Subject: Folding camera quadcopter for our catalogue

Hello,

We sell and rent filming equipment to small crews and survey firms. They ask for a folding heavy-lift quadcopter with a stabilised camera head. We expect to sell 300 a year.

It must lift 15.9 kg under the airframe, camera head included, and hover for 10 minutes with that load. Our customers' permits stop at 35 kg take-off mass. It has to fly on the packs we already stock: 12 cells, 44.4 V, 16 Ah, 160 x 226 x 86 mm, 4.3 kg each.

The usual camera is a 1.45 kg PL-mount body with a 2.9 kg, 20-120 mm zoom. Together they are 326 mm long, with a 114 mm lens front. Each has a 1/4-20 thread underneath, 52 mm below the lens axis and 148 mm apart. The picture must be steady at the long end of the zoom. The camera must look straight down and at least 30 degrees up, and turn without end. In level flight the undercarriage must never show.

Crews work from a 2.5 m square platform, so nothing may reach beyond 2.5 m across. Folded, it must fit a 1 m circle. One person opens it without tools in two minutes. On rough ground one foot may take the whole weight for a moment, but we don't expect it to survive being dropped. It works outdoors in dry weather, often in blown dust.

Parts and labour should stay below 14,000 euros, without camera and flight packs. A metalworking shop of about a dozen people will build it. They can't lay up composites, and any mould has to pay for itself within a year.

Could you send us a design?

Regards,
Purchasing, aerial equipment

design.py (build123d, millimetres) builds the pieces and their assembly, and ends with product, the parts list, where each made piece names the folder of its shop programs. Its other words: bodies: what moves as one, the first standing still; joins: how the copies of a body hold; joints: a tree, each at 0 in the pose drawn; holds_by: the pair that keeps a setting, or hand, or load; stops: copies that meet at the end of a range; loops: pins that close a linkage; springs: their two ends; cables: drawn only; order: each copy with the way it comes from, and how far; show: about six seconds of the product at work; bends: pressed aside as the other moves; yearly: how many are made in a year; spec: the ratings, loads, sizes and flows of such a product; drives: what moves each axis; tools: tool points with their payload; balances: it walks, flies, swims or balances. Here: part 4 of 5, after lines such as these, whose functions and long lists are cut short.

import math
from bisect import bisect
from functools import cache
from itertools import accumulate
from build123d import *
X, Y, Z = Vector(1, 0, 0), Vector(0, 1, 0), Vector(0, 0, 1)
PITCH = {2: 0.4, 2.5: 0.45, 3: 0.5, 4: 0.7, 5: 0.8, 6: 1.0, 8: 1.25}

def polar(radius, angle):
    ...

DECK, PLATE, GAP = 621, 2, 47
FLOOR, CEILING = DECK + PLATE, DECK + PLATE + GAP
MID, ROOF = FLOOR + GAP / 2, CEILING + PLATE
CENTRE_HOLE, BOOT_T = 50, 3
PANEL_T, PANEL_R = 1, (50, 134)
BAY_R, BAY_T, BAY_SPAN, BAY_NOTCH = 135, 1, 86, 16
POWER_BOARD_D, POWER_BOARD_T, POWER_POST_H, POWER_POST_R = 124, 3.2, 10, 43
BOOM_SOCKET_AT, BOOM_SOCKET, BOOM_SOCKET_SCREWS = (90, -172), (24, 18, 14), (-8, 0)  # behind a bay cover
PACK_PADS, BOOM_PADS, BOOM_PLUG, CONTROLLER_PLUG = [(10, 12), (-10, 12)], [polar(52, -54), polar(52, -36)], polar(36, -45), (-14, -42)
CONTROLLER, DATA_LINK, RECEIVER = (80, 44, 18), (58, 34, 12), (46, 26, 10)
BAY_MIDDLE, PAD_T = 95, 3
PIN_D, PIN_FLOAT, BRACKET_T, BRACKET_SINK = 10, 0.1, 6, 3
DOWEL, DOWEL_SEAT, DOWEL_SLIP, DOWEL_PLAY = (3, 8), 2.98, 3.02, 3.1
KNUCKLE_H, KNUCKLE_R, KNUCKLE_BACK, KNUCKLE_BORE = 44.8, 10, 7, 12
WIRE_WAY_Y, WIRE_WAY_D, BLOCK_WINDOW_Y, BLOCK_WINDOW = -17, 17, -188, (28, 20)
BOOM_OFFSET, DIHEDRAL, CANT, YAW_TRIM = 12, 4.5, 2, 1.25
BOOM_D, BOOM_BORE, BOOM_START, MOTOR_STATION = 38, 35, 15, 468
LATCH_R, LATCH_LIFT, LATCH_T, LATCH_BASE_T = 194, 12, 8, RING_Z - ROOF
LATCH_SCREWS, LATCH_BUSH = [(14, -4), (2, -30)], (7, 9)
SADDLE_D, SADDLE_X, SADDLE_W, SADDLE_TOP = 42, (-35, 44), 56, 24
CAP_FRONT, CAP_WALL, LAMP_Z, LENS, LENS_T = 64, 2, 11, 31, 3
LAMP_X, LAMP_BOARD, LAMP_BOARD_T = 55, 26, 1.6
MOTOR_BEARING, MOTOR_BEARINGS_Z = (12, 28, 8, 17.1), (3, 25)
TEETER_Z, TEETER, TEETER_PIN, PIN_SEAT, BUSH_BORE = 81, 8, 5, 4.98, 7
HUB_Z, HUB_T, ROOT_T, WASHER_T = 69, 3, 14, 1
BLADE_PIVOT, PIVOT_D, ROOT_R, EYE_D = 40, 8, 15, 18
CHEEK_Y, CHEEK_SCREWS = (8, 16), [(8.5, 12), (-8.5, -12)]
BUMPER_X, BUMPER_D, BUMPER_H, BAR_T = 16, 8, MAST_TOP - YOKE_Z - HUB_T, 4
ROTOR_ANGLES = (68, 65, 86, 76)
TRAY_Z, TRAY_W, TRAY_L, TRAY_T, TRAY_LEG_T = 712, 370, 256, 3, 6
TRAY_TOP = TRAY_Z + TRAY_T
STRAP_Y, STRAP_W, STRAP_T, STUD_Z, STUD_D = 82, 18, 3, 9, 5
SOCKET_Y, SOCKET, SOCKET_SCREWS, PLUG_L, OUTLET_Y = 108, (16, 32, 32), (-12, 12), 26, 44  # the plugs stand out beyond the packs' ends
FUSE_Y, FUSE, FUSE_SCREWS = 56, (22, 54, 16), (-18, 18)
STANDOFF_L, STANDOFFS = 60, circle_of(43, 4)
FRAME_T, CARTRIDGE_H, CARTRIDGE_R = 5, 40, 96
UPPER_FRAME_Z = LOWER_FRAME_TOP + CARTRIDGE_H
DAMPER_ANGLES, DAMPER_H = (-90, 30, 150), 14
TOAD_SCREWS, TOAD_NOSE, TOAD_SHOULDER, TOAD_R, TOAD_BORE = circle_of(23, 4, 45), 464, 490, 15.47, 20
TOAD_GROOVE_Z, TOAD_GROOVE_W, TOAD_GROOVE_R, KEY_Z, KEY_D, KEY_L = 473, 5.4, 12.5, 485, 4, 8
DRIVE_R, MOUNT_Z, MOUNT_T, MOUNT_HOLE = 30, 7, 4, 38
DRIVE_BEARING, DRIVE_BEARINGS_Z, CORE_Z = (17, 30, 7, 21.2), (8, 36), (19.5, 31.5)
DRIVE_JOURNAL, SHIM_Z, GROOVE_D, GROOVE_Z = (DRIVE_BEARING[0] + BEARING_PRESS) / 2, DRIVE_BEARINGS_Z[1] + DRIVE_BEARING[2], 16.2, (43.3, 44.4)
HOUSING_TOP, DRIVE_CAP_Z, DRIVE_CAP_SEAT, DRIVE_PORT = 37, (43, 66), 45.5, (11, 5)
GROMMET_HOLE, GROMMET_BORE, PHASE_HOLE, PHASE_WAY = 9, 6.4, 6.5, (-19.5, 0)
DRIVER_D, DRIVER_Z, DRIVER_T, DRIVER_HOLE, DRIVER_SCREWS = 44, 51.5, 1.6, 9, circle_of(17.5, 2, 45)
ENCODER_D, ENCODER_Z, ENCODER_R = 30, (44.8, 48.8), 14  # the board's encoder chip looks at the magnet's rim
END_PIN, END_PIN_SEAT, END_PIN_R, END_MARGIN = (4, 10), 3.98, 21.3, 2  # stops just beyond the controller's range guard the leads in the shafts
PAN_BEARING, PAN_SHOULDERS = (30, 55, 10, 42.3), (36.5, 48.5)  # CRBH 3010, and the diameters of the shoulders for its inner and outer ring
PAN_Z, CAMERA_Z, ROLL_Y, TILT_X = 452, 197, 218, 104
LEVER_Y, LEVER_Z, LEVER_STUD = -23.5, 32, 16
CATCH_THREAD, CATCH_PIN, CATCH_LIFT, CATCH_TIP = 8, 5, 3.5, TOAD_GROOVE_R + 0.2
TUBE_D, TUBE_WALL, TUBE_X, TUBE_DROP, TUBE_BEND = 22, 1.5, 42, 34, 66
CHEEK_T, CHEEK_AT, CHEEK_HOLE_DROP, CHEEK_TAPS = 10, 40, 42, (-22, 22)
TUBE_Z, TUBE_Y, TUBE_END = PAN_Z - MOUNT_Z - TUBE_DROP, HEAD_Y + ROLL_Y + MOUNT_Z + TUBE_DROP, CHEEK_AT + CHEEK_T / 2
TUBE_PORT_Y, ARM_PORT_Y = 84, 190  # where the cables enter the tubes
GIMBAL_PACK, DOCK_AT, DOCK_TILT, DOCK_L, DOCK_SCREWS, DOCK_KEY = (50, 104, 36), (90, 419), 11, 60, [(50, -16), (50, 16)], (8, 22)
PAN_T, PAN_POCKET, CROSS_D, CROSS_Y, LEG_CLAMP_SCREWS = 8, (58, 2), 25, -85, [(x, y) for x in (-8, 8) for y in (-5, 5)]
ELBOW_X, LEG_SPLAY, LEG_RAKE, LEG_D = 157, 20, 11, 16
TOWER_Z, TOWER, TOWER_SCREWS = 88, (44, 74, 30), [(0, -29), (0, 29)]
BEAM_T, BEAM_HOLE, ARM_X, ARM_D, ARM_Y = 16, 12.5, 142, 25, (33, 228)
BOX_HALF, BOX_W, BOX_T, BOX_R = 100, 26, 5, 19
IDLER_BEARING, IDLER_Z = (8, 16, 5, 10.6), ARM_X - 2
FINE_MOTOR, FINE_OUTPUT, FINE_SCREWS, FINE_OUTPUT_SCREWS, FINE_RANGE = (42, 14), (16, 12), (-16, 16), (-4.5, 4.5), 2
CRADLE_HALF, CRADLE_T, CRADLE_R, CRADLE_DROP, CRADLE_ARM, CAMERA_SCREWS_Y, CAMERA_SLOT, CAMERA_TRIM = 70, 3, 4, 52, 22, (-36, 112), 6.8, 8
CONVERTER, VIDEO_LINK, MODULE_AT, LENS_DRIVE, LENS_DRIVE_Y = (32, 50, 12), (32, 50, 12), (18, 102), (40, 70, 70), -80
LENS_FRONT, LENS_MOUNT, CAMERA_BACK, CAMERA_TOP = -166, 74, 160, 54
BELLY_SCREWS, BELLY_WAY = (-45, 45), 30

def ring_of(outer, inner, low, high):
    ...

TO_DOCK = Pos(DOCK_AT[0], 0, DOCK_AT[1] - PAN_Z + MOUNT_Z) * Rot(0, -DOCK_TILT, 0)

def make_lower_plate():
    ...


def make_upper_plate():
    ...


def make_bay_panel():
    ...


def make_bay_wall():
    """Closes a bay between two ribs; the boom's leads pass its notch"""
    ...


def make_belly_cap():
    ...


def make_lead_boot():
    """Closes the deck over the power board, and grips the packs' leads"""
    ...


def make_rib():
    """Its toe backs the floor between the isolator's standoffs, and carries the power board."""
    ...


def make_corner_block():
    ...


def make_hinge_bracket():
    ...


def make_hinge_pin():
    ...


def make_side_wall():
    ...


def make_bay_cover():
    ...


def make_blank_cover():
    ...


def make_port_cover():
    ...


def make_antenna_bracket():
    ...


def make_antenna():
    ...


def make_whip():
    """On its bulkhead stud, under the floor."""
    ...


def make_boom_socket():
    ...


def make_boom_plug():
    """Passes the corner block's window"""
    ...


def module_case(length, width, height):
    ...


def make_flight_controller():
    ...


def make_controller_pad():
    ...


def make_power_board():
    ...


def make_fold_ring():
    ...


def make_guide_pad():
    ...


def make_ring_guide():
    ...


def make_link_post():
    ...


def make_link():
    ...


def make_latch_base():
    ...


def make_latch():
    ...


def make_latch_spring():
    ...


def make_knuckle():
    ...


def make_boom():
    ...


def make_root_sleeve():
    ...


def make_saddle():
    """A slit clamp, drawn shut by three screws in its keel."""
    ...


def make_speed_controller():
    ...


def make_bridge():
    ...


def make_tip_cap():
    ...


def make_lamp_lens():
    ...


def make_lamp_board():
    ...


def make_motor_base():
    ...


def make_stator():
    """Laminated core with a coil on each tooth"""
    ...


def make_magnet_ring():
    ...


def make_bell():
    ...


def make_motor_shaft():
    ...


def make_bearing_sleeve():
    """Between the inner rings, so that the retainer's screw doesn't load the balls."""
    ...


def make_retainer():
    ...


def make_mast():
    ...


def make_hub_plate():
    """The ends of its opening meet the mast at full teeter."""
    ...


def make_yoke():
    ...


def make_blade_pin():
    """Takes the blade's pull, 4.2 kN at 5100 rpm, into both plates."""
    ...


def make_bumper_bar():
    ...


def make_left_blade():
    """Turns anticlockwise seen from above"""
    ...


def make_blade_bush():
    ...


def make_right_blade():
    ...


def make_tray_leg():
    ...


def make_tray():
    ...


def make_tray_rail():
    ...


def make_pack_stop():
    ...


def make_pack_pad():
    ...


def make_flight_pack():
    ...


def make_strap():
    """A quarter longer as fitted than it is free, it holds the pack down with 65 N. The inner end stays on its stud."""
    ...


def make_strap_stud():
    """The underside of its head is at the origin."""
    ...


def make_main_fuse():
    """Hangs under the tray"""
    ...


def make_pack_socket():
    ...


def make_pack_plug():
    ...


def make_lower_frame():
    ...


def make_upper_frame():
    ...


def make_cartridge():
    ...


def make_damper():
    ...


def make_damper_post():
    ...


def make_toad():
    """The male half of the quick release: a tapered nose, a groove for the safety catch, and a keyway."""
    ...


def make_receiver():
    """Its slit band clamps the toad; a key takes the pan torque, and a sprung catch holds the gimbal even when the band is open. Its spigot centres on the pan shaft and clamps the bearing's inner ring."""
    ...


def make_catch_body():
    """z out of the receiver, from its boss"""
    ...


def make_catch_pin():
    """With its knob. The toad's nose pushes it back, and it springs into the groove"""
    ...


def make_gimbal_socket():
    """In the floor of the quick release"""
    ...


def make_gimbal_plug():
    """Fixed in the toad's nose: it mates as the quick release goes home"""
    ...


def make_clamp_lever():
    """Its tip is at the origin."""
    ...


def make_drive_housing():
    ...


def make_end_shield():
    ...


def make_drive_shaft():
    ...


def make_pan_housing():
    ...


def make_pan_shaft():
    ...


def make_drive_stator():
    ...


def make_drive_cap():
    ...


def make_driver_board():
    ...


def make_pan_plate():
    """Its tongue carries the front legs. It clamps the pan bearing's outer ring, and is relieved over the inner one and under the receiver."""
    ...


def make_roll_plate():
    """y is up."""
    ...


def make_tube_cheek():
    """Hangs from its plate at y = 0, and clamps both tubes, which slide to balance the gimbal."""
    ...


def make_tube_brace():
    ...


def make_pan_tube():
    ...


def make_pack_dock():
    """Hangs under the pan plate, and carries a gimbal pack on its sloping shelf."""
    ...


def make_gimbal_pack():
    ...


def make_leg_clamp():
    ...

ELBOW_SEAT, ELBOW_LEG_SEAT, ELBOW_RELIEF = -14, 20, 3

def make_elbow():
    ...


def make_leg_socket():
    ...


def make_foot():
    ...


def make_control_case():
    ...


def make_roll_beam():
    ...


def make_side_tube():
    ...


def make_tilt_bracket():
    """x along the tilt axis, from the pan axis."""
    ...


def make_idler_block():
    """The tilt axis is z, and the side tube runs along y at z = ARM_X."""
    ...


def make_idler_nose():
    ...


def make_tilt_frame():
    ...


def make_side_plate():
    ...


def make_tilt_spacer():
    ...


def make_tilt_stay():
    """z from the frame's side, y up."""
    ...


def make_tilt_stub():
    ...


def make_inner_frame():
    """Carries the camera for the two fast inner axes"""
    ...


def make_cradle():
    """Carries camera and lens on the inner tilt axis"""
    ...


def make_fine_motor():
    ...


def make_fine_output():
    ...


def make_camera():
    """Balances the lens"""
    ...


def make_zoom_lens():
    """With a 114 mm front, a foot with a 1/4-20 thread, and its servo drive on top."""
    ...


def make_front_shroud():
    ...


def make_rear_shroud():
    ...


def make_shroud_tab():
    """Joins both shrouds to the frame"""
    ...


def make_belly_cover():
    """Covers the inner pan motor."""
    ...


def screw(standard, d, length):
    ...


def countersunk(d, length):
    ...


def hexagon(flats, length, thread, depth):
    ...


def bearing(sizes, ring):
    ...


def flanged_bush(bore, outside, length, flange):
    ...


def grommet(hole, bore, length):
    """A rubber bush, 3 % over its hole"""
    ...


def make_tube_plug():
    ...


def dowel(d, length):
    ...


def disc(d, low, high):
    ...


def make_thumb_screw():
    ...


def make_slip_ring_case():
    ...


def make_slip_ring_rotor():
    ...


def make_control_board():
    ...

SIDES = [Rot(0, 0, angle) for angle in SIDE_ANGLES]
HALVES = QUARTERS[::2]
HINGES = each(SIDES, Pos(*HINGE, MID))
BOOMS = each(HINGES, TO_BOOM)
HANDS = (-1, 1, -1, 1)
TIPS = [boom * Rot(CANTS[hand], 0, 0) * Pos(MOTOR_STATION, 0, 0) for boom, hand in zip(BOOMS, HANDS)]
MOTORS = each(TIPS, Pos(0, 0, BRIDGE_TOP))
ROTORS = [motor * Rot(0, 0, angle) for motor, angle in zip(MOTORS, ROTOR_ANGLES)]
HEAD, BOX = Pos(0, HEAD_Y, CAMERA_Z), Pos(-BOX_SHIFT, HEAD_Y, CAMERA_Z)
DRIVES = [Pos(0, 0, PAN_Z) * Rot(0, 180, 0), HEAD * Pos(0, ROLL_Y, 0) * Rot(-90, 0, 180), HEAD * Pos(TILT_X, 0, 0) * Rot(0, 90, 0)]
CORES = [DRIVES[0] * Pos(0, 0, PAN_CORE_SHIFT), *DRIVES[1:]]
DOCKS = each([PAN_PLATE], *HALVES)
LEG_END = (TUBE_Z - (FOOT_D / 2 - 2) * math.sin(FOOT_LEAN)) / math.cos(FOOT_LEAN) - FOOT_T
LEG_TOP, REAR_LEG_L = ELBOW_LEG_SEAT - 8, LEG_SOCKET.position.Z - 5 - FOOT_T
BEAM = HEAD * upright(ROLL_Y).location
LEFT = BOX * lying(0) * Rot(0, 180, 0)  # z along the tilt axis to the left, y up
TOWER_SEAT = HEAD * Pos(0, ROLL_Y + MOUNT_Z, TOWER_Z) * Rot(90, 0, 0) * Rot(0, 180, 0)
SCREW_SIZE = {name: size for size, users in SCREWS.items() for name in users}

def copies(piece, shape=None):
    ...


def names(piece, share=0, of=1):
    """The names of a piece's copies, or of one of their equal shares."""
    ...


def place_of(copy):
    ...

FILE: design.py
def point(place, at=(0, 0, 0)):
    return [round(v, 4) for v in (place * Pos(*at)).position]


def heading(place, way=Z):
    return [round(v, 6) for v in (place * Pos(Vector(way).normalized())).position - place.position]


def put(which, way=Z, travel=30, **more):
    """Steps for a piece or a list of copies. way is in the copy's own axes; those that come the same way share a step."""
    steps = {}
    for copy in names(which) if isinstance(which, str) else which:
        steps.setdefault(tuple(heading(place_of(copy), way)), []).append(copy)
    return [{"put": group, "from": list(direction), "travel": travel, **more} for direction, group in steps.items()]


def swing_in(copy, *moves):
    """A step of several straight moves in the copy's own axes, from its place outward."""
    place = place_of(copy)
    return [{"put": [copy], "path": [[round(a * Vector(move).length, 4) for a in heading(place, move)] for move in moves]}]


def aside(name, *steps):
    return [{"group": name, "steps": [step for some in steps for step in some]}]


def bring(group, place, way, travel):
    return [{"put": ["@" + group], "from": heading(place, way), "travel": travel}]


def rings(kind, number, way):
    return [{"put": [f"{kind} bearing outer-{number}", f"{kind} bearing inner-{number}"], "from": heading(place_of(f"{kind} bearing outer-{number}"), way), "travel": 50}]


def boom_steps(k):
    mine, n = lambda piece: names(piece, k, 4), k + 1
    blade = names("Left blade" if HANDS[k] > 0 else "Right blade", k // 2, 2)
    return [
        *aside(f"bell {n}", put(mine("Bell")), put(mine("Motor shaft"), Z, 50), put(mine("Magnet ring"), -Z, 45), rings("Motor", 2 * k + 2, -Z), put(mine("Bearing sleeve"), -Z)),
        *aside(f"motor {n}", put(mine("Motor base")), rings("Motor", 2 * k + 1, -Z), put(mine("Stator")), bring(f"bell {n}", MOTORS[k], Z, 50), put(mine("Retainer"), -Z), put(mine("Retainer screw")),
               put(mine("Bridge"), -Z), put(mine("Motor screw")), put(mine("Mast")), put(mine("Mast screw"), Z, 60)),
        *aside(f"propeller {n}", put(mine("Yoke")), *[swing_in(bush, (0, 0, 9), tuple(Vector(heading(place_of(bush).inverse() * ROTORS[k], -Z)) * 30)) for bush in names("Pivot bush")[2 * k:2 * k + 2]],
               put(mine("Blade pin")), put(mine("Blade washer")[::2], -Z), put(mine("Blade bush"), -Z), put(blade, -Z, 40), put(mine("Blade washer")[1::2], -Z), put(mine("Hub plate"), -Z), put(mine("Hub screw")), put(mine("Bolt washer")), put(mine("Blade bolt"))),
        *aside(f"bumpers {n}", put(mine("Bumper bar")), put(mine("Bumper"), -Z)),
        *aside(f"boom {n}", put(mine("Knuckle")), put(mine("Hinge bush")), put(mine("Boom grommet"), Z, 70), put(mine("Boom"), X, 50), put(mine("Root sleeve"), X, 520), put(mine("Root pin")), put(mine("Pinch screw")),
               put(mine("Saddle"), X, 90), put(mine("Cant pin")), put(mine("Saddle screw")), put(mine("Speed controller")),
               bring(f"motor {n}", TIPS[k], Z, 40), put(mine("Bridge screw")), put(mine("Tip cap"), X), put(mine("Lamp board")), put(mine("Lamp screw")), put(mine("Lamp lens")))]


def cap_steps(k, name):
    mine = lambda piece: names(piece, k, 3)
    return aside(f"{name} cap", put(mine("Drive cap")), put(mine("Driver board")), put(mine("Driver screw")))


def pan_steps():
    return [
        *cap_steps(0, "pan"),
        *aside("pan drive", put("Pan housing"), rings("Pan", 1, -Z), put("Pan shaft", Z, 55), put(["Drive stator-1"]), put(["Drive rotor-1"], Z, 40), put(["Encoder magnet-1"]), bring("pan cap", DRIVES[0], Z, 30), put("Pan cap screw"))]


def drive_steps(k, name):
    """k: 1 for roll, 2 for tilt."""
    mine, motor = lambda piece: names(piece, k - 1, 2), lambda piece: names(piece, k, 3)
    return [
        *cap_steps(k, name),
        *aside(f"{name} drive", put(mine("Drive housing")), put(motor("Drive stator")), rings("Drive", 2 * k - 1, -Z), put(mine("Drive shaft"), -Z, 55), put(motor("Drive rotor"), Z, 40), put(mine("End shield")), put(mine("Shield screw")), put([f"Long grommet-{k}"]), rings("Drive", 2 * k, Z),
               put(mine("Shim")), put(mine("Circlip"), X, 40), put(motor("Encoder magnet")), bring(f"{name} cap", DRIVES[k], Z, 30), put(mine("Cap screw")))]


ORDER = [
    *put("Lower plate"), *put(names("Bay panel", 0, 2)), *put(names("Panel screw", 0, 2)), *put(names("Panel nut", 0, 2)), *put("Belly cap"), *put("Corner block", Z, 60), *put("Rib", Z, 60), *put("Lower plate screw"), *put("Side wall", Z, 60), *put("Wall screw"), *put(names("Rim screw", 0, 2)),
    *put("Boom socket", Z, 60), *put("Socket screw"), *put("Whip", -Z), *put("Whip nut"), *put("Antenna bracket"), *put("Antenna screw"), *put("Antenna nut"),
    *put("Standoff", -Z), *put(names("Standoff screw", 0, 2)), *put(names("Board screw", 0, 2)), *put("Power board", Z, 50), *put(names("Board screw", 1, 2), Z, 50),
    *put("Controller pad", Z, 60), *put("Flight controller", Z, 60), *put("Data link", Z, 60), *put("Radio receiver", Z, 60), *put("Bay wall", Z, 60),
    *aside("deck", put("Upper plate"), put(names("Bay panel", 1, 2)), put(names("Panel screw", 1, 2)), put(names("Panel nut", 1, 2)), put("Guide pad"), put("Fold ring"), put("Ring guide"), put("Guide screw"), put("Guide nut"),
           put("Latch base"), put(names("Deck screw")[:4]), put("Latch"), put("Latch bush"), put(names("Pivot washer")[8:]), put("Latch screw"), put("Latch spring", X, 20), put("Tray leg"), put(names("Deck screw")[4:])),
    *bring("deck", Location(), Z, 40), *put("Upper plate screw", Z, 12), *put(names("Rim screw", 1, 2), Z, 12), *put("Lead boot", Z, 10), *put("Antenna"),
    *put("Bracket dowel"), *put("Hinge bracket"), *put("Bracket screw"),
    *[step for plug in names("Boom plug") for step in swing_in(plug, (10, 0, 0), (0, BLOCK_WINDOW_Y + 3.5 - BOOM_SOCKET_AT[1], (GAP - BOOM_SOCKET[2]) / 2), (130, 0, 0))],
    *put("Bay cover"), *put("Port cover"), *put("Blank cover"), *put("Cover screw"),
    *[step for k in range(4) for step in boom_steps(k) + bring(f"boom {k + 1}", HINGES[k], X, 60)],
    *put("Hinge pin", Z, 70), *put("Pin washer"), *put("Pin screw"), *put("Link post", Z, 6), *put("Link", Z, 5), *put(names("Pivot washer")[:8], Z, 3), *put("Crank screw"), *put("Ring screw"),
    *[step for k in range(4) for step in aside(f"rail {k + 1}", put(names("Tray rail", k, 4)), put(names("Strap stud", k, 4)))],
    *aside("tray", put("Tray"), *[bring(f"rail {k + 1}", Location(), Z, 30) for k in range(4)], put("Pack stop"), put("Pack socket"), put("Rail screw"), put("Stop screw"), put("Main fuse"), put("Fuse screw"), put("Pack pad")),
    *bring("tray", Location(), Z, 40), *put("Tray screw"),
    *[step for k in range(4) for step in bring(f"propeller {k + 1}", ROTORS[k], Z, 40) + put(names("Teeter pin", k, 4), Z, 40) + bring(f"bumpers {k + 1}", ROTORS[k], Z, 20)], *put("Bar screw"),
    *aside("floating frame", put("Upper frame"), put(["Lead grommet-1"]), put("Toad", -Z), put("Toad screw"), put("Gimbal plug", -Z)),
    *aside("isolator", put("Lower frame"), put("Cartridge"), put("Damper"), put(names("Cartridge screw", 0, 2)), put("Damper post"), bring("floating frame", Location(), Z, 150), put(names("Cartridge screw", 1, 2))),
    *bring("isolator", Location(), -Z, 70), *put(names("Standoff screw", 1, 2)),
    *pan_steps(), *drive_steps(1, "roll"), *drive_steps(2, "tilt"),
    *aside("camera", put("Cradle"), [{"put": ["Fine motor-2", "Fine output-2"], "from": [1, 0, 0], "travel": 30}], put("Fine tilt screw"), put(["Pivot bush-10"]), put("Inertial sensor")),
    *aside("camera body", put("Camera"), put("Converter"), put("Video link")),
    *aside("inner frame", put("Inner frame"), put(["Pivot bush-9"])),
    *aside("stay", put("Tilt stay"), put("Tilt stub"), put("Stub screw")),
    *aside("idler", put("Idler block"), rings("Idler", 1, Z), put("Idler nose"), put("Nose screw")),
    *aside("tilt motor", put("Tilt bracket"), bring("tilt drive", DRIVES[2], Z, 30), put(names("Mount screw", 1, 2))),
    *aside("head", put("Tilt frame"), put("Shroud tab", -Z, 10), put("Tab screw"), put("Side plate"), put(names("Side screw")[:4]), put("Tilt spacer"), put(["Stop pin-2"]), bring("tilt motor", DRIVES[2], Z, 30), put("Tilt screw"), put(["Shaft grommet-2"]), put(["Long grommet-3"]),
           [{"put": ["Fine motor-1", "Fine output-1"], "from": [0, 0, -1], "travel": 30}], put("Fine pan screw"), bring("inner frame", Location(), -Y, 40), put(["Inner pin-1"]), put(names("Output screw", 0, 2)),
           bring("camera", Location(), -Y, 200), put(["Inner pin-2"], -Z, 21), put(names("Output screw", 1, 2)), bring("camera body", Location(), Y, 120), put("Zoom lens", -Y, 260), put("Camera screw"),
           bring("stay", LEFT, Z, 30), put(names("Side screw")[4:]), bring("idler", LEFT, Z, 30),
           put("Front shroud", -Y, 200), put("Rear shroud", Y, 180), put("Shroud screw"), put("Belly cover", -Z), put("Belly screw"), put("Side tube", Z, 40), put(["Grommet-5"], Z, 8)),
    *aside("controller", put("Control case"), put("Control board", -Z)),
    *aside("beam", put("Roll beam"), put(["Stop pin-1"])),
    *aside("roll motor", put("Roll plate"), bring("roll drive", DRIVES[1], Z, 30), put(names("Mount screw", 0, 2)), put(names("Tube cheek", 1, 2), -Y), put("Cheek screw"), put(["Lead grommet-2"]), bring("controller", TOWER_SEAT, Z, 30), put("Case screw"),
           bring("beam", BEAM, Z, 30), put("Beam screw"), put(["Shaft grommet-1"]), put("Leg socket", -Z)),
    *aside("pan frame", put("Pan plate"), bring("pan drive", DRIVES[0], Z, 30), put("Collar screw"), put(names("Tube cheek", 0, 2), -Y), put("Leg clamp", -Z), put("Pan plate screw"),
           put("Pack dock", -Z), put("Dock screw"), put("Dock pin"), [{"put": ["Slip ring case-1", "Slip ring rotor-1"], "from": [0, 0, 1], "travel": 50}], put("Receiver"), put("Receiver screw", Z, 40), put("Gimbal socket", Z, 40), put("Key pin"), put(["Clamp lever-1"])),
    *aside("gimbal", put("Pan tube"), put("Tube brace", Z, 200), bring("pan frame", Location(), -Y, 120), bring("roll motor", Location(), -Z, 190), bring("head", Location(), -Y, 60), put("Beam clamp screw"), put("Cheek pinch screw", Z, 15),
           put("Tube plug", Z, 15), put(names("Grommet")[:4], Z, 8),
           put("Cross tube", Z, 200), put("Elbow", X, 50), put("Front leg", -Z, 50), put("Elbow screw"), put("Rear leg", -Z, 50), put(["Clamp lever-2"]), put("Foot", -Z), put("Gimbal pack", Z, 50), put("Gimbal pack screw")),
    *bring("gimbal", Location(), -Z, 40), {"put": ["Catch body-1", "Catch pin-1"], "from": [0, 1, 0], "travel": 20},
    *put("Flight pack", Z, 100), *[{"put": [strap], "in_place": "wound"} for strap in names("Strap")], *[step for plug in names("Pack plug") for step in swing_in(plug, (0, 12, 0), (0, 0, 120))]]


def pairs(first, second, how):
    """Joins the copies of two pieces in step with each other."""
    a, b = (names(p) if isinstance(p, str) else p for p in (first, second))
    return [[a[k * len(a) // n], b[k * len(b) // n], how] for n in [max(len(a), len(b))] for k in range(n)]


def hinge(name, on, moves, place, at=(0, 0, 0), way=Z, **more):
    return {"name": name, "type": "hinge", "on": on, "moves": moves, "at": point(place, at), "axis": heading(place, way), **more}


def lead(d, colour, *stations):
    """A cable through stations (body, frame, point, direction)."""
    return {"d": d, "finish": f"{colour} rubber", "through": [[body, point(frame, at), heading(frame, way)] for body, frame, at, way in stations]}


def boom_leads(k):
    side, boom, out, top = SIDES[k], f"boom {k + 1}", (1, -1, 0), FLOOR + POWER_POST_H + POWER_BOARD_T
    (sx, sy), pins = BOOM_SOCKET_AT, FLOOR + BOOM_SOCKET[2] / 2

    def pigtail(start, dy, dz):
        """From the power board round to the back of the boom's socket."""
        return [("frame", side, (*start, top), Z), ("frame", side, (*polar(84, -45 + dy / 2), MID + 9 + dz), out), ("frame", side, (*polar(BAY_R, -45 + dy / 3), MID + 9 + dz), out),
                ("frame", side, (102 + dy, -120, MID + 5 + dz), (-1, -3, 0)), ("frame", side, (78, -138 - dy, MID + dz), -X), ("frame", side, (60 - dy, -156, MID - 8 + dz), -Y), ("frame", side, (sx - BOOM_SOCKET[0] / 2, sy - dy, pins + dz), X)]

    def trunk(dy, dz):
        """From the plug, in a braided sleeve, by a loop that gives 45 mm to the fold."""
        return [("frame", side, (sx + 1.5 * BOOM_SOCKET[0], sy + dy, pins + dz), X), ("frame", side, (141 - dy, -157, MID - 9 + dz), (1, 6, 2)), ("frame", side, (157, -143 + dy, MID + dz), X), ("frame", side, (172 + dy, -163, MID + dz), (1, -5, 0)),
                ("frame", side, (198, -190 + dy, MID + dz), (2, -1, 0)), (boom, BOOMS[k], (12, WIRE_WAY_Y + BOOM_OFFSET + dy, dz), X), (boom, BOOMS[k], (120, dy, dz), X), (boom, TIPS[k], (-45, dy, dz - 3), X)]

    return [
        lead(5.5, "red", *pigtail(BOOM_PADS[0], -1.5, 3.2)), lead(5.5, "black", *pigtail(BOOM_PADS[1], -1.5, -3.2)), lead(3, "grey", *pigtail(BOOM_PLUG, 4, 0)),
        lead(5.5, "red", *trunk(-1.5, 3.2), (boom, TIPS[k], (-3.5, -1.5, SADDLE_TOP), Z)),
        lead(5.5, "black", *trunk(-1.5, -3.2), (boom, TIPS[k], (3.5, -1.5, SADDLE_TOP), Z)),
        lead(3, "grey", *trunk(4, 1.6), (boom, TIPS[k], (0, 4, SADDLE_TOP), Z)),
        lead(2.5, "grey", *trunk(4, -1.6), (boom, TIPS[k], (LAMP_X, 0, LAMP_Z - 6), X)),
        *[lead(5, "black", (boom, MOTORS[k], (*polar(44, a), -4.5), Z), (boom, MOTORS[k], (*polar(44, a), 10.5), Z)) for a in (165, 180, 195)]]


def pack_leads(k):
    board, boot, fuse, back = FLOOR + POWER_POST_H + POWER_BOARD_T - TRAY_TOP, ROOF + BOOT_T - TRAY_TOP, -TRAY_T - FUSE[2] / 2, SOCKET_Y + SOCKET[1] / 2 + PLUG_L
    runs = [*[(colour, ((3, OUTLET_Y + 6, 27 + rise), Y), ((0, SOCKET_Y, 37 + rise), Y), ((0, back + 4, 38 + rise), Y), ((0, back + 17 + rise, 29), -Z), ((0, back, 21 - rise), -Y)) for colour, rise in (("black", 0), ("red", 8))],
            ("red", ((4, SOCKET_Y, 0), -Z), ((0, FUSE_Y + FUSE[1] / 2, fuse), -Y)),
            ("red", ((3, FUSE_Y - FUSE[1] / 2, fuse), -Y), ((*PACK_PADS[0], boot), -Z), ((*PACK_PADS[0], board), -Z)),
            ("black", ((-4, SOCKET_Y, 0), -Z), ((-13, 86, fuse - 8), -Y), ((-16, 34, fuse - 6), -Y), ((*PACK_PADS[1], boot), -Z), ((*PACK_PADS[1], board), -Z))]
    return [lead(7, colour, *[("frame", HALVES[k] * Pos(0, 0, TRAY_TOP), *station) for station in stations]) for colour, *stations in runs]

def gimbal_leads():
    here, port, back = Location(), DRIVE_CAP_Z[0] + DRIVE_PORT[1] / 2, DRIVER_Z + DRIVER_T

    def to_board(body, k):
        """Through the port of a drive's cap, to the plug at its board's edge."""
        return [(body, DRIVES[k], (0, DRIVE_R + 1, port), -Y), (body, DRIVES[k], (0, DRIVER_D / 2 - 2, DRIVER_Z - 1.2), -Y)]

    def into_shaft(body, k, x):
        """From the plug on the back of a drive's board, through its hole into the hollow shaft."""
        return [(body, DRIVES[k], (x, -13, back + 1.5), Y), (body, DRIVES[k], (x, -6, back + 2.5), Y), (body, DRIVES[k], (x, 0, DRIVER_Z - 2), -Z)]

    def along_tube(way, aside):
        """From the control board up one pan tube, and out under the pan frame."""
        x, z = way * TUBE_X + aside, CAMERA_Z + TOWER_Z
        return [("pan", TOWER_SEAT, (-way * 6, aside, TOWER[2] - 7), -Z), ("pan", TOWER_SEAT, (-way * TOWER[0] / 2, aside, 13), X * -way), ("pan", here, (x, TUBE_Y - TUBE_D / 2 - 1, z), Y), ("pan", here, (x, TUBE_Y, z + 14), Z),
                ("pan", here, (x, TUBE_Y, TUBE_Z - TUBE_BEND), Z), ("pan", here, (x, TUBE_Y - TUBE_BEND, TUBE_Z), -Y), ("pan", here, (x, TUBE_PORT_Y + 14, TUBE_Z), -Y), ("pan", here, (x, TUBE_PORT_Y, TUBE_Z - TUBE_D / 2), -Z)]

    def to_tilt_drive(aside):
        """From the control board through the roll drive's hollow shaft and the right side tube."""
        return [("pan", TOWER_SEAT, (aside, -18, TOWER[2] - 4), Z), ("pan", DRIVES[1], (2 * aside, 52, port + 5), -Y), ("pan", DRIVES[1], (2 * aside, DRIVE_R + 1, port), -Y), ("pan", DRIVES[1], (2 * aside, DRIVER_D / 2 + 3, back), (0, -1, 2)),
                ("pan", DRIVES[1], (aside, 7, back + 5), -Y), ("pan", DRIVES[1], (aside, 0, DRIVER_Z - 2), -Z), ("roll", DRIVES[1], (aside, 0, -BEAM_T), -Z), ("roll", HEAD, (12, ROLL_Y - BEAM_T - 10, aside), X),
                ("roll", HEAD, (ARM_X - 50, ROLL_Y - BEAM_T - 3, aside), X), ("roll", HEAD, (ARM_X - ARM_D / 2, ARM_PORT_Y, aside), X), ("roll", HEAD, (ARM_X + 2, ARM_PORT_Y - 16, aside), -Y)]

    box, (mx, my), top = lambda *stations: [("camera", BOX, *station) for station in stations], MODULE_AT, CAMERA_TOP + CONVERTER[2] / 2
    return [
        lead(3, "black", ("frame", here, (30, 13 - BAY_MIDDLE, FLOOR + PANEL_T + PAD_T + 11), Z), ("frame", here, (18, -66, FLOOR + 9), (-1, 1, -2)), ("frame", here, (3, -30, FLOOR + 7), Y), ("frame", here, (0, 0, DECK), -Z),
             ("frame", here, (0, 0, UPPER_FRAME_Z), -Z), ("frame", here, (0, 0, TOAD_NOSE + 16), -Z)),
        *[lead(2.5, "black", (body, core, (*PHASE_WAY, CORE_Z[1] + 1.5), Z), (body, drive, (*PHASE_WAY, DRIVER_Z), Z)) for body, core, drive in zip(("pan", "pan", "roll"), CORES, DRIVES)],
        lead(3, "black", *into_shaft("pan", 0, 0), ("pan", DRIVES[0], (0, 0, 26), -Z)),
        *[lead(2.5, "black", *along_tube(way, 1.3 * way), ("pan", here, (way * 56, TUBE_PORT_Y - 6, TUBE_Z - 20), (way, -0.5, 0)), ("pan", here, (way * 72, 68, TUBE_Z), Z), ("pan", dock * TO_DOCK, (-12, way * GIMBAL_PACK[1] / 2, 10), Y * -way))
          for dock, way in zip(DOCKS, (1, -1))],
        lead(2.5, "black", *along_tube(1, -1.3), ("pan", here, (20, TUBE_PORT_Y - 8, TUBE_Z - 19), (-1, -0.6, 0.3)), ("pan", here, (0, CHEEK_AT + 12, PAN_Z - port - 2), -Y), *to_board("pan", 0)),
        lead(3, "black", ("pan", TOWER_SEAT, (0, -18, TOWER[2] - 4), Z), ("pan", DRIVES[1], (0, 52, port + 5), -Y), *to_board("pan", 1)),
        lead(3, "black", *to_tilt_drive(1.6), *to_board("roll", 2)),
        lead(3, "black", *to_tilt_drive(-1.6), ("roll", DRIVES[2], (3, DRIVE_R + 1, port), -Y), ("roll", DRIVES[2], (3, DRIVER_D / 2 + 3, back), (0, -1, 2)), ("roll", DRIVES[2], (0, 7, back + 5), -Y), ("roll", DRIVES[2], (0, 0, DRIVER_Z - 2), -Z),
             ("tilt", BOX, (BOX_HALF - 2, 0, 0), -X), ("tilt", BOX, (BOX_HALF - 9, 9, 0), Y), *box(((62, 50, 30), (-1, 2, 2)), ((mx + CONVERTER[0] / 2, my - 12, top), -X))),
        lead(2, "black", *box(((mx + CONVERTER[0] / 2, my - 20, top), X), ((66, 44, 10), (1, -2, -3))), ("tilt", BOX, (BOX_HALF - 10, 12, -26), (0, -1, -2)), ("tilt", BOX, (BOX_HALF - 9, 0, 30 - BOX_HALF), -Z),
             ("tilt", BOX, (BOX_HALF - 28, 0, 10 - BOX_HALF), -X), ("tilt", BOX, (BELLY_WAY + 6, 0, 10 - BOX_HALF), -X), ("tilt", BOX, (BELLY_WAY, 0, 4 - BOX_HALF), -Z), ("tilt", BOX, (BELLY_WAY, 0, -4 - BOX_HALF), -Z), ("tilt", BOX, (FINE_MOTOR[0] / 2, 0, -10 - BOX_HALF), -X)),
        lead(2, "black", *box(((mx - 10, my - CONVERTER[1] / 2, top), -Y), ((-30, 62, top - 6), (-3, -1, -1)), ((-62, 44, 10), (0, -1, -2)), ((-62, FINE_MOTOR[0] / 2, 0), -Y))),
        lead(2, "black", *box(((mx + CONVERTER[0] / 2, my, top), X), ((50, my - 6, 30), -Z), ((50, 90, -40), -Z), ((30, 80, -CRADLE_DROP - 7), (-2, -1, 0)), ((0, 60, -CRADLE_DROP - 4), -Y))),
        lead(3, "black", *box(((mx + CONVERTER[0] / 2, my + 14, top), X), ((54, my + 14, 44), -Z), ((44, my + 14, 30), -X))),
        lead(3, "black", *box(((mx, my - CONVERTER[1] / 2, top), -Y), ((10, LENS_DRIVE_Y + LENS_DRIVE[1] / 2, top), -Y))),
        lead(2, "black", *box(((mx, my + CONVERTER[1] / 2, top), Y), ((0, my + CONVERTER[1] / 2 + 10, top), -X), ((-mx, my + VIDEO_LINK[1] / 2, top), -Y))),
        lead(3, "black", *box(((-44, my, 30), -X), ((-54, my, 44), Z), ((-mx - VIDEO_LINK[0] / 2, my, top), X)))]


def made(piece, material, finish, **more):
    return piece, {"folder": piece.lower().replace(" ", "_"), "material": material, "finish": finish, **more}


def bought(piece, what, finish, material, grams, *threads, **more):
    return piece, {"bought": what, "finish": finish, "material": material, "grams": grams, **({"threads": list(threads)} if threads else {}), **more}


def thread(d, start, way, depth, male=False):
    return {"male": male, "d": d, "pitch": PITCH.get(d, 1.27), "from": list(start), "to": list(Vector(start) + way * depth)}


ALLOY, STRONG, LAMINATE, NYLON = "aluminium 6061-T6", "aluminium 7075-T6", "phenolic laminate", "PA6-GF30"
BLACK, CARBON, PLASTIC = "#262628 anodised", "#303032 plastic", "#2a2a2c plastic"
PIECES = dict([
    *[made(p, LAMINATE, CARBON) for p in ("Bay panel", "Blank cover", "Tray")], *[made(p, STRONG, "#303032 anodised") for p in ("Lower plate", "Upper plate")],
    *[made(p, ALLOY, BLACK) for p in ("Corner block", "Rib", "Fold ring", "Link", "Bearing sleeve", "Latch base", "Bridge", "Motor base", "Bell", "Bumper bar", "Tray leg", "Tray rail", "Upper frame", "Damper post", "Toad", "Receiver",
                                      "Drive housing", "End shield", "Pan tube", "Roll plate", "Tube cheek", "Tube brace", "Leg clamp", "Elbow", "Leg socket", "Roll beam", "Tilt bracket", "Idler block", "Idler nose", "Tilt frame", "Side plate", "Tilt spacer", "Shroud tab", "Tilt stay", "Inner frame", "Blade bush")],
    *[made(p, STRONG, BLACK) for p in ("Hinge bracket", "Knuckle", "Mast", "Yoke", "Hub plate", "Drive shaft", "Pan plate", "Lower frame")],
    *[made(p, "aluminium 6063-T6", BLACK) for p in ("Root sleeve", "Saddle", "Pack dock")],
    *[made(p, "stainless steel 303", "stainless steel") for p in ("Link post", "Motor shaft", "Retainer", "Tilt stub")], *[made(p, "alloy steel 42CrMo4", "nickel") for p in ("Hinge pin", "Blade pin")],
    *[made(p, NYLON, PLASTIC) for p in ("Side wall", "Bay cover", "Tip cap", "Drive cap")], *[made(p, NYLON, "#38383a plastic") for p in ("Left blade", "Right blade", "Front shroud", "Rear shroud")],
    *[made(p, "PA12", PLASTIC) for p in ("Belly cap", "Port cover", "Antenna bracket", "Control case", "Belly cover")],
    *[made(p, "acetal (POM)", PLASTIC) for p in ("Guide pad", "Ring guide", "Pack stop")], *[made(p, "FR4", "green") for p in ("Power board", "Lamp board", "Driver board")],
    made("Latch", ALLOY, "#c0281e anodised"), made("Latch spring", "stainless steel 304", "stainless steel"), made("Lamp lens", "acrylic", "white plastic"), made("Bay wall", "aluminium 5052-H32", BLACK),
    made("Cradle", "aluminium 5052-H32", BLACK), made("Controller pad", "foam", "black foam"), made("Pack pad", "rubber", "black rubber"), made("Lead boot", "rubber EPDM", "black rubber"),
    made("Pan housing", ALLOY, BLACK), made("Pan shaft", STRONG, BLACK),
    *[(name, {"bought": f"{kind} {'M' * (kind != 'TAPPING')}{d}x{length}", "finish": "blackened steel"}) for name, (kind, d, length) in SCREW_SIZE.items()],
    *[(name, {"bought": what}) for name, what in (("Pivot washer", "ISO7089 M4"), ("Guide nut", "ISO10511 M4"), ("Panel nut", "ISO10511 M3"), ("Antenna nut", "ISO10511 M3"), ("Whip nut", "ISO4035 M6"), ("Teeter pin", "ISO2338 5x32"), ("Inner pin", "ISO2338 5x20"), ("Bumper", f"FOOT {BUMPER_D}x{BUMPER_H}"))],
    *[(name, {"bought": "ISO2338 {}x{}".format(*size)}) for name, size in (("Root pin", DOWEL), ("Cant pin", DOWEL), ("Bracket dowel", DOWEL), ("Dock pin", DOWEL), ("Stop pin", END_PIN), ("Key pin", (KEY_D, KEY_L)))],
    *[(name, {"bought": what, "finish": "blackened steel"}) for name, what in (("Pin washer", "ISO7089 M6"), ("Shroud screw", "ISO10642 M3x8"))],
    *[(f"{kind} bearing {ring}", {"bought": f"BEARING {number}"}) for kind, number in (("Motor", 6001), ("Drive", 6903), ("Idler", 688)) for ring in ("inner", "outer")],
    *[bought(f"Pan bearing {ring}", "crossed roller bearing CRBH 3010, 30 x 55 x 10, sealed, C0 8.37 kN, static moment 178 N m", "steel", "steel", grams) for ring, grams in (("inner", 48), ("outer", 72))],
    bought("Boom", "carbon tube 38 x 35, cut and drilled", "#38383a plastic", "carbon fibre", 132), bought("Cross tube", "carbon tube 25 x 22", CARBON, "carbon fibre", 52), bought("Side tube", "carbon tube 25 x 22, cut and drilled", CARBON, "carbon fibre", 33),
    bought("Front leg", "carbon tube 16 x 12", "#38383a plastic", "carbon fibre", 58), bought("Rear leg", "carbon tube 16 x 12", "#38383a plastic", "carbon fibre", 20), bought("Foot", "rubber tube cap 16", "black rubber", "rubber", 1.5),
    bought("Grommet", "rubber grommet 9 x 6.4", "black rubber", "rubber", 0.1), bought("Long grommet", "rubber grommet 6.5 x 4 x 8.5", "black rubber", "rubber", 0.3), bought("Shaft grommet", "rubber grommet 12.5 x 9", "black rubber", "rubber", 1), bought("Boom grommet", "rubber grommet 17 x 14", "black rubber", "rubber", 2),
    bought("Lead grommet", "rubber grommet 16 x 12 x 10", "black rubber", "rubber", 1), bought("Tube plug", "ribbed plug for tube 22 x 1.5", PLASTIC, "HDPE", 1.2),
    bought("Hinge bush", "flanged polymer bush 10 x 12 x 10", PLASTIC, "acetal (POM)", 0.8), bought("Pivot bush", "flanged polymer bush 5 x 7 x 7", PLASTIC, "acetal (POM)", 0.3), bought("Latch bush", "polymer bush 7 x 9 x 8", PLASTIC, "acetal (POM)", 0.3),
    bought("Blade washer", "PTFE friction washer 8 x 30 x 1", "white plastic", "PTFE", 1.4),
    bought("Stator", "frameless outrunner motor 106 mm, 115 rpm/V, 44.4 V, 100 A, 130 A peak", "copper", "steel", 440), bought("Magnet ring", "frameless outrunner motor 106 mm, 115 rpm/V, 44.4 V, 100 A, 130 A peak", "#2b2b2d paint", "steel", 215),
    bought("Speed controller", "sine-wave speed controller 12S, 50.4 V, 100 A, 130 A peak, CAN", BLACK, "aluminium", 210),
    bought("Flight controller", "flight controller with three inertial units, two isolated CAN ports and a 12 V backup input, 5 V 3 W", PLASTIC, "ABS", 75), bought("Data link", "900 MHz data radio 5 V 4 W", "aluminium", "aluminium", 25), bought("Radio receiver", "radio control receiver 5 V 0.5 W", PLASTIC, "ABS", 17),
    bought("Antenna", "satellite antenna with receiver and compass, 5 V 0.5 W", PLASTIC, "ABS", 49),
    bought("Whip", "whip antenna on an M6 bulkhead stud, with coaxial lead", PLASTIC, "ABS", 4, thread(6, (0, 0, 0), Z, 9, male=True)),
    bought("Standoff", "aluminium standoff M4 x 60, 10 across flats", BLACK, "aluminium", 13, thread(4, (0, 0, 0), Z, 13), thread(4, (0, 0, STANDOFF_L), -Z, 13)),
    bought("Flight pack", "lithium polymer battery 12S 44.4 V 16 Ah 20C, with protection and thermistor", "#2e2e30 plastic", "ABS", 4280), bought("Strap", "EPDM ladder strap 18 x 3, 280 long", "#3c3c3e rubber", "rubber", 17, flexible=True),
    bought("Strap stud", "strap button 9 x 5, M3", BLACK, "aluminium", 0.5, thread(3, (0, 0, -STRAP_T), -Z, 5, male=True)),
    bought("Main fuse", "bolt-down fuse 200 A 58 V in its holder", PLASTIC, "PA6", 24, *[thread(3, (0, y, 0), Z, 6) for y in FUSE_SCREWS]),
    bought("Gimbal socket", "blind-mate contact socket, 4 poles, 2 A", PLASTIC, "PA6", 3), bought("Gimbal plug", "blind-mate spring-pin plug, 4 poles, 2 A", PLASTIC, "PA6", 4),
    bought("Bolt washer", "wide washer ISO 7093, 4.3 x 12 x 1", "blackened steel", "steel", 0.8), bought("Shim", "shim ring 17 x 20, 0.1 to 0.5, chosen for a light preload", "steel", "steel", 0.2),
    bought("Pack socket", "keyed anti-spark panel connector, two 10 mm poles, 200 A, 300 A for a minute", PLASTIC, "PA6", 22, *[thread(3, (0, y, 0), Z, 6) for y in SOCKET_SCREWS]),
    bought("Pack plug", "keyed anti-spark cable plug, two 10 mm poles, 200 A, 300 A for a minute", PLASTIC, "PA6", 20),
    bought("Boom socket", "keyed panel connector, two poles of 140 A and four signal pins", PLASTIC, "PA6", 11, *[thread(3, (x, 0, 0), Z, 7) for x in BOOM_SOCKET_SCREWS]), bought("Boom plug", "keyed cable plug, two poles of 140 A and four signal pins", PLASTIC, "PA6", 10),
    bought("Catch body", "spring index plunger M8, 5 mm hardened pin, 6 to 12 N", "blackened steel", "steel", 5, thread(CATCH_THREAD, (0, 0, 0), -Z, 9.5, male=True)), bought("Catch pin", "spring index plunger M8, 5 mm hardened pin, 6 to 12 N", "blackened steel", "steel", 6),
    bought("Gimbal pack screw", "captive knurled thumb screw M4 x 8", BLACK, "aluminium", 3, thread(4, (0, 0, 0), -Z, 8, male=True)),
    bought("Cartridge", "ring isolator cartridge 30A, M3", "black rubber", "rubber", 12, thread(3, (0, 0, 0), Z, 7), thread(3, (0, 0, CARTRIDGE_H), -Z, 7)),
    bought("Damper", "rubber bobbin mount 18 x 14, M3", "black rubber", "rubber", 7, thread(3, (0, 0, 0), Z, 7), thread(3, (0, 0, DAMPER_H), Z, 6, male=True)),
    bought("Clamp lever", "adjustable clamping lever M5 x 16", BLACK, "zinc", 12, thread(5, (0, 0, LEVER_STUD), -Z, LEVER_STUD, male=True)),
    bought("Drive stator", "frameless torque motor 48 x 12, 22.2 V, 0.55 N m at 2.1 A, 1.2 N m peak at 4.7 A", "copper", "steel", 85), bought("Drive rotor", "frameless torque motor 48 x 12, 22.2 V, 0.55 N m at 2.1 A, 1.2 N m peak at 4.7 A", "steel", "steel", 34),
    bought("Circlip", "circlip DIN 471 17 x 1", "blackened steel", "spring steel", 0.8, flexible=True), bought("Encoder magnet", "encoder ring magnet 30 x 17 x 4, N48SH, magnetised across its diameter", "steel", "steel", 14),
    bought("Slip ring case", "capsule slip ring 12.4 mm, 6 ways, 2 A", PLASTIC, "ABS", 5), bought("Slip ring rotor", "capsule slip ring 12.4 mm, 6 ways, 2 A", "brass", "brass", 1),
    bought("Fine motor", "gimbal servo 42 mm with encoder and driver, 22.2 V, 0.2 N m", BLACK, "aluminium", 70, *[thread(3, (x, 0, 0), -Z, 6) for x in FINE_SCREWS]),
    bought("Fine output", "gimbal servo 42 mm with encoder and driver, 22.2 V, 0.2 N m", "aluminium", "aluminium", 20, *[thread(3, (x, 0, FINE_OUTPUT[1]), -Z, 7) for x in FINE_OUTPUT_SCREWS]),
    bought("Gimbal pack", "lithium polymer battery 6S 22.2 V 1.8 Ah, with protection and thermistor", PLASTIC, "ABS", 330, thread(4, (0, 0, 0), Z, 7)),
    bought("Control board", "gimbal controller module 22.2 V 2 W, with two hot-swap inputs of 20 A and four outputs fused at 5 A", "green plastic", "FR4", 18), bought("Inertial sensor", "inertial sensor module 5 V 0.1 W", PLASTIC, "ABS", 6),
    bought("Converter", "camera power module, 18 to 26 V in, 14 V 5 A and 5 V 1 A out, with fused servo outlets and CAN", BLACK, "aluminium", 35), bought("Video link", "video transmitter with built-in antennas, 14 V 6 W", BLACK, "aluminium", 35),
    bought("Camera", "cinema camera body, PL mount, 14 V 40 W", BLACK, "aluminium", 1450, thread(6.35, (0, CAMERA_SCREWS_Y[1], -CRADLE_DROP), Z, 8)),
    bought("Zoom lens", "cinema zoom lens 20-120 mm, PL mount, with servo drive for zoom, focus and iris, 14 V 8 W", "#303034 paint", "aluminium", 2900, thread(6.35, (0, CAMERA_SCREWS_Y[0], -CRADLE_DROP), Z, 8)),
    bought("Camera screw", "camera screw 1/4-20 x 3/8", "stainless steel", "steel", 4, thread(6.35, (0, 0, 0), -Z, 9.5, male=True))])

PARKED = {**{f"rotor {k + 1}": 100 - angle for k, angle in enumerate(ROTOR_ANGLES)}, **{f"blade {k + 1}": (90, -90)[k % 2] for k in range(8)}}
UNLATCHED = {f"latch {k + 1}": LATCH_LIFT for k in range(2)}


def blade_name(k):
    return f"{'Left' if HANDS[k // 2] > 0 else 'Right'} blade-{k // 4 * 2 + k % 2 + 1}"


def spinning(turns):
    return {f"rotor {k + 1}": PARKED[f"rotor {k + 1}"] + hand * 360 * turns for k, hand in enumerate(HANDS)}


if __name__ == "__main__":
    assembly = Compound(children=[
        *copies("Knuckle", make_knuckle()),  # Knuckle
        *copies("Hinge bush", flanged_bush(PIN_D, KNUCKLE_BORE, 9, 18)),  # Hinge bush
        *copies("Boom grommet", grommet(WIRE_WAY_D, 14, BOOM_START + 7)),  # Boom grommet
        *copies("Boom", make_boom()),  # Boom
        *copies("Root sleeve", make_root_sleeve()),  # Root sleeve
        *copies("Pinch screw"),  # Pinch screw
        *copies("Root pin", dowel(*DOWEL)),  # Root pin
        *copies("Cant pin", dowel(*DOWEL)),  # Cant pin
        *copies("Saddle screw"),  # Saddle screw
        *copies("Link post", make_link_post()),  # Link post
        *copies("Pivot washer", ring_of(9, 4.3, 0, 0.8)),  # Pivot washer
        *copies("Crank screw"),  # Crank screw
        *copies("Saddle", make_saddle()),  # Saddle
        *copies("Speed controller", make_speed_controller()),  # Speed controller
        *copies("Bridge", make_bridge()),  # Bridge
        *copies("Bridge screw"),  # Bridge screw
        *copies("Tip cap", make_tip_cap()),  # Tip cap
        *copies("Lamp board", make_lamp_board()),  # Lamp board
        *copies("Lamp lens", make_lamp_lens()),  # Lamp lens
        *copies("Lamp screw"),  # Lamp screw
        *copies("Motor base", make_motor_base()),  # Motor base
        *copies("Stator", make_stator()),  # Stator
        *copies("Motor screw"),  # Motor screw
        *copies("Motor bearing outer", bearing(MOTOR_BEARING, "outer")),  # Motor bearing outer
        *copies("Motor bearing inner", bearing(MOTOR_BEARING, "inner")),  # Motor bearing inner
        *copies("Bell", make_bell()),  # Bell
        *copies("Magnet ring", make_magnet_ring()),  # Magnet ring
        *copies("Motor shaft", make_motor_shaft()),  # Motor shaft
        *copies("Bearing sleeve", make_bearing_sleeve()),  # Bearing sleeve
        *copies("Retainer", make_retainer()),  # Retainer
        *copies("Retainer screw"),  # Retainer screw
        *copies("Mast", make_mast()),  # Mast
        *copies("Mast screw"),  # Mast screw
        *copies("Teeter pin", dowel(TEETER_PIN, 2 * CHEEK_Y[1])),  # Teeter pin
        *copies("Bumper bar", make_bumper_bar()),  # Bumper bar
        *copies("Bumper", disc(BUMPER_D, -BUMPER_H, 0)),  # Bumper
        *copies("Bar screw"),  # Bar screw
        *copies("Yoke", make_yoke()),  # Yoke
        *copies("Hub plate", make_hub_plate()),  # Hub plate
        *copies("Pivot bush", flanged_bush(TEETER_PIN, BUSH_BORE, 6, 10)),  # Pivot bush
        *copies("Blade washer", ring_of(2 * ROOT_R, PIVOT_D, 0, WASHER_T)),  # Blade washer
        *copies("Blade bush", make_blade_bush()),  # Blade bush
        *copies("Blade pin", make_blade_pin()),  # Blade pin
        *copies("Bolt washer", ring_of(12, 4.3, 0, 1)),  # Bolt washer
        *copies("Blade bolt"),  # Blade bolt
        *copies("Hub screw"),  # Hub screw
        *copies("Right blade", make_right_blade()),  # Right blade
        *copies("Left blade", make_left_blade()),  # Left blade
        *copies("Fold ring", make_fold_ring()),  # Fold ring
        *copies("Ring screw"),  # Ring screw
        *copies("Link", make_link()),  # Link
        *copies("Latch", make_latch()),  # Latch
        *copies("Latch bush", ring_of(LATCH_BUSH[1] + 0.04, LATCH_BUSH[0], 0, LATCH_T)),  # Latch bush
        *copies("Lower plate", make_lower_plate()),  # Lower plate
        *copies("Upper plate", make_upper_plate()),  # Upper plate
        *copies("Corner block", make_corner_block()),  # Corner block
        *copies("Side wall", make_side_wall()),  # Side wall
        *copies("Rib", make_rib()),  # Rib
        *copies("Lower plate screw"),  # Lower plate screw
        *copies("Upper plate screw"),  # Upper plate screw
        *copies("Bay panel", make_bay_panel()),  # Bay panel
        *copies("Bay wall", make_bay_wall()),  # Bay wall
        *copies("Belly cap", make_belly_cap()),  # Belly cap
        *copies("Lead boot", make_lead_boot()),  # Lead boot
        *copies("Panel screw"),  # Panel screw
        *copies("Panel nut", hexagon(5.5, 4, 3, 4)),  # Panel nut
        *copies("Wall screw"),  # Wall screw
        *copies("Rim screw"),  # Rim screw
        *copies("Boom socket", make_boom_socket()),  # Boom socket
        *copies("Boom plug", make_boom_plug()),  # Boom plug
        *copies("Socket screw"),  # Socket screw
        *copies("Whip", make_whip()),  # Whip
        *copies("Whip nut", hexagon(10, 3.2, 6, 3.2)),  # Whip nut
        *copies("Bay cover", make_bay_cover()),  # Bay cover
        *copies("Port cover", make_port_cover()),  # Port cover
        *copies("Blank cover", make_blank_cover()),  # Blank cover
        *copies("Cover screw"),  # Cover screw
        *copies("Antenna screw"),  # Antenna screw
        *copies("Antenna nut", hexagon(5.5, 4, 3, 4)),  # Antenna nut
        *copies("Antenna bracket", make_antenna_bracket()),  # Antenna bracket
        *copies("Antenna", make_antenna()),  # Antenna
        *copies("Hinge bracket", make_hinge_bracket()),  # Hinge bracket
        *copies("Bracket dowel", dowel(*DOWEL)),  # Bracket dowel
        *copies("Bracket screw"),  # Bracket screw
        *copies("Hinge pin", make_hinge_pin()),  # Hinge pin
        *copies("Pin washer", ring_of(12, 6.4, 0, 1.6)),  # Pin washer
        *copies("Pin screw"),  # Pin screw
        *copies("Power board", make_power_board()),  # Power board
        *copies("Board screw"),  # Board screw
        *copies("Controller pad", make_controller_pad()),  # Controller pad
        *copies("Flight controller", make_flight_controller()),  # Flight controller
        *copies("Data link", module_case(*DATA_LINK)),  # Data link
        *copies("Radio receiver", module_case(*RECEIVER)),  # Radio receiver
        *copies("Guide pad", make_guide_pad()),  # Guide pad
        *copies("Ring guide", make_ring_guide()),  # Ring guide
        *copies("Guide screw"),  # Guide screw
        *copies("Guide nut", hexagon(7, 5, 4, 5)),  # Guide nut
        *copies("Latch base", make_latch_base()),  # Latch base
        *copies("Latch spring", make_latch_spring()),  # Latch spring
        *copies("Latch screw"),  # Latch screw
        *copies("Deck screw"),  # Deck screw
        *copies("Tray leg", make_tray_leg()),  # Tray leg
        *copies("Tray", make_tray()),  # Tray
        *copies("Tray screw"),  # Tray screw
        *copies("Tray rail", make_tray_rail()),  # Tray rail
        *copies("Pack stop", make_pack_stop()),  # Pack stop
        *copies("Rail screw"),  # Rail screw
        *copies("Stop screw"),  # Stop screw
        *copies("Main fuse", make_main_fuse()),  # Main fuse
        *copies("Fuse screw"),  # Fuse screw
        *copies("Pack pad", make_pack_pad()),  # Pack pad
        *copies("Flight pack", make_flight_pack()),  # Flight pack
        *copies("Strap", make_strap()),  # Strap
        *copies("Strap stud", make_strap_stud()),  # Strap stud
        *copies("Pack socket", make_pack_socket()),  # Pack socket
        *copies("Pack plug", make_pack_plug()),  # Pack plug
        *copies("Standoff", hexagon(10, STANDOFF_L, 4, 13)),  # Standoff
        *copies("Standoff screw"),  # Standoff screw
        *copies("Lower frame", make_lower_frame()),  # Lower frame
        *copies("Upper frame", make_upper_frame()),  # Upper frame
        *copies("Cartridge", make_cartridge()),  # Cartridge
        *copies("Damper", make_damper()),  # Damper
        *copies("Damper post", make_damper_post()),  # Damper post
        *copies("Cartridge screw"),  # Cartridge screw
        *copies("Lead grommet", grommet(LEG_D, 12, CHEEK_T)),  # Lead grommet
        *copies("Toad", make_toad()),  # Toad
        *copies("Toad screw"),  # Toad screw
        *copies("Receiver", make_receiver()),  # Receiver
        *copies("Receiver screw"),  # Receiver screw
        *copies("Clamp lever", make_clamp_lever()),  # Clamp lever
        *copies("Key pin", dowel(KEY_D, KEY_L)),  # Key pin
        *copies("Catch body", make_catch_body()),  # Catch body
        *copies("Catch pin", make_catch_pin()),  # Catch pin
        *copies("Gimbal socket", make_gimbal_socket()),  # Gimbal socket
        *copies("Gimbal plug", make_gimbal_plug()),  # Gimbal plug
        *copies("Slip ring case", make_slip_ring_case()),  # Slip ring case
        *copies("Pan shaft", make_pan_shaft()),  # Pan shaft
        *copies("Pan bearing inner", bearing(PAN_BEARING, "inner")),  # Pan bearing inner
        *copies("Pan bearing outer", bearing(PAN_BEARING, "outer")),  # Pan bearing outer
        *copies("Pan housing", make_pan_housing()),  # Pan housing
        *copies("Collar screw"),  # Collar screw
        *copies("Pan cap screw"),  # Pan cap screw
        *copies("Drive shaft", make_drive_shaft()),  # Drive shaft
        *copies("Drive rotor", ring_of(28, 17.04, *CORE_Z)),  # Drive rotor

        *copies("Shim", ring_of(19.8, 17.1, SHIM_Z, GROOVE_Z[0])),  # Shim
        *copies("Circlip", ring_of(20, GROOVE_D, GROOVE_Z[0], GROOVE_Z[0] + 1)),  # Circlip
        *copies("Encoder magnet", ring_of(ENCODER_D, 17.04, *ENCODER_Z)),  # Encoder magnet
        *copies("Drive bearing inner", bearing(DRIVE_BEARING, "inner")),  # Drive bearing inner
        *copies("Drive housing", make_drive_housing()),  # Drive housing
        *copies("Drive stator", make_drive_stator()),  # Drive stator
        *copies("End shield", make_end_shield()),  # End shield
        *copies("Long grommet", grommet(PHASE_HOLE, 4, 8.5)),  # Long grommet
        *copies("Drive cap", make_drive_cap()),  # Drive cap
        *copies("Drive bearing outer", bearing(DRIVE_BEARING, "outer")),  # Drive bearing outer
        *copies("Driver board", make_driver_board()),  # Driver board
        *copies("Driver screw"),  # Driver screw
        *copies("Shield screw"),  # Shield screw
        *copies("Cap screw"),  # Cap screw
        *copies("Mount screw"),  # Mount screw
        *copies("Slip ring rotor", make_slip_ring_rotor()),  # Slip ring rotor
        *copies("Pan plate", make_pan_plate()),  # Pan plate
        *copies("Roll plate", make_roll_plate()),  # Roll plate
        *copies("Tube cheek", make_tube_cheek()),  # Tube cheek
        *copies("Pan tube", make_pan_tube()),  # Pan tube
        *copies("Tube brace", make_tube_brace()),  # Tube brace
        *copies("Cheek screw"),  # Cheek screw
        *copies("Pan plate screw"),  # Pan plate screw
        *copies("Cheek pinch screw"),  # Cheek pinch screw
        *copies("Tube plug", make_tube_plug()),  # Tube plug
        *copies("Grommet", grommet(GROMMET_HOLE, GROMMET_BORE, 2.5)),  # Grommet
        *copies("Pack dock", make_pack_dock()),  # Pack dock
        *copies("Dock screw"),  # Dock screw
        *copies("Gimbal pack", make_gimbal_pack()),  # Gimbal pack
        *copies("Dock pin", dowel(*DOWEL)),  # Dock pin
        *copies("Gimbal pack screw", make_thumb_screw()),  # Gimbal pack screw
        *copies("Leg clamp", make_leg_clamp()),  # Leg clamp
        *copies("Cross tube", ring_of(CROSS_D, CROSS_D - 3, -ELBOW_X - ELBOW_SEAT - 4, ELBOW_X + ELBOW_SEAT + 4)),  # Cross tube
        *copies("Elbow", make_elbow()),  # Elbow
        *copies("Elbow screw"),  # Elbow screw
        *copies("Front leg", ring_of(LEG_D, LEG_D - 4, -LEG_END, -LEG_TOP)),  # Front leg
        *copies("Leg socket", make_leg_socket()),  # Leg socket
        *copies("Rear leg", ring_of(LEG_D, LEG_D - 4, 0, REAR_LEG_L)),  # Rear leg
        *copies("Foot", make_foot()),  # Foot
        *copies("Control case", make_control_case()),  # Control case
        *copies("Control board", make_control_board()),  # Control board
        *copies("Case screw"),  # Case screw
        *copies("Roll beam", make_roll_beam()),  # Roll beam
        *copies("Stop pin", dowel(*END_PIN)),  # Stop pin
        *copies("Beam screw"),  # Beam screw
        *copies("Beam clamp screw"),  # Beam clamp screw
        *copies("Shaft grommet", grommet(BEAM_HOLE, 9, BEAM_T)),  # Shaft grommet
        *copies("Side tube", make_side_tube()),  # Side tube
        *copies("Tilt bracket", make_tilt_bracket()),  # Tilt bracket
        *copies("Idler block", make_idler_block()),  # Idler block
        *copies("Idler bearing outer", bearing(IDLER_BEARING, "outer")),  # Idler bearing outer
        *copies("Idler nose", make_idler_nose()),  # Idler nose
        *copies("Nose screw"),  # Nose screw
        *copies("Tilt frame", make_tilt_frame()),  # Tilt frame
        *copies("Side plate", make_side_plate()),  # Side plate
        *copies("Tilt spacer", make_tilt_spacer()),  # Tilt spacer
        *copies("Tilt stay", make_tilt_stay()),  # Tilt stay
        *copies("Tilt stub", make_tilt_stub()),  # Tilt stub
        *copies("Stub screw"),  # Stub screw
        *copies("Idler bearing inner", bearing(IDLER_BEARING, "inner")),  # Idler bearing inner
        *copies("Tilt screw"),  # Tilt screw
        *copies("Side screw"),  # Side screw
        *copies("Front shroud", make_front_shroud()),  # Front shroud
        *copies("Rear shroud", make_rear_shroud()),  # Rear shroud
        *copies("Shroud screw", countersunk(3, 8)),  # Shroud screw
        *copies("Shroud tab", make_shroud_tab()),  # Shroud tab
        *copies("Tab screw"),  # Tab screw
        *copies("Belly cover", make_belly_cover()),  # Belly cover
        *copies("Belly screw"),  # Belly screw
        *copies("Fine motor", make_fine_motor()),  # Fine motor
        *copies("Fine pan screw"),  # Fine pan screw
        *copies("Inner pin", dowel(TEETER_PIN, 20)),  # Inner pin
        *copies("Inner frame", make_inner_frame()),  # Inner frame
        *copies("Fine output", make_fine_output()),  # Fine output
        *copies("Output screw"),  # Output screw
        *copies("Cradle", make_cradle()),  # Cradle
        *copies("Camera", make_camera()),  # Camera
        *copies("Zoom lens", make_zoom_lens()),  # Zoom lens
        *copies("Camera screw", screw("ISO4762", 6.35, 9.5)),  # Camera screw
        *copies("Fine tilt screw"),  # Fine tilt screw
        *copies("Converter", module_case(*CONVERTER)),  # Converter
        *copies("Video link", module_case(*VIDEO_LINK)),  # Video link
        *copies("Inertial sensor", module_case(24, 20, 7)),  # Inertial sensor
    ])

product = {
    "name": "Folding heavy-lift camera quadcopter",
    "yearly": 300,
    "balances": True,
    "pieces": PIECES,
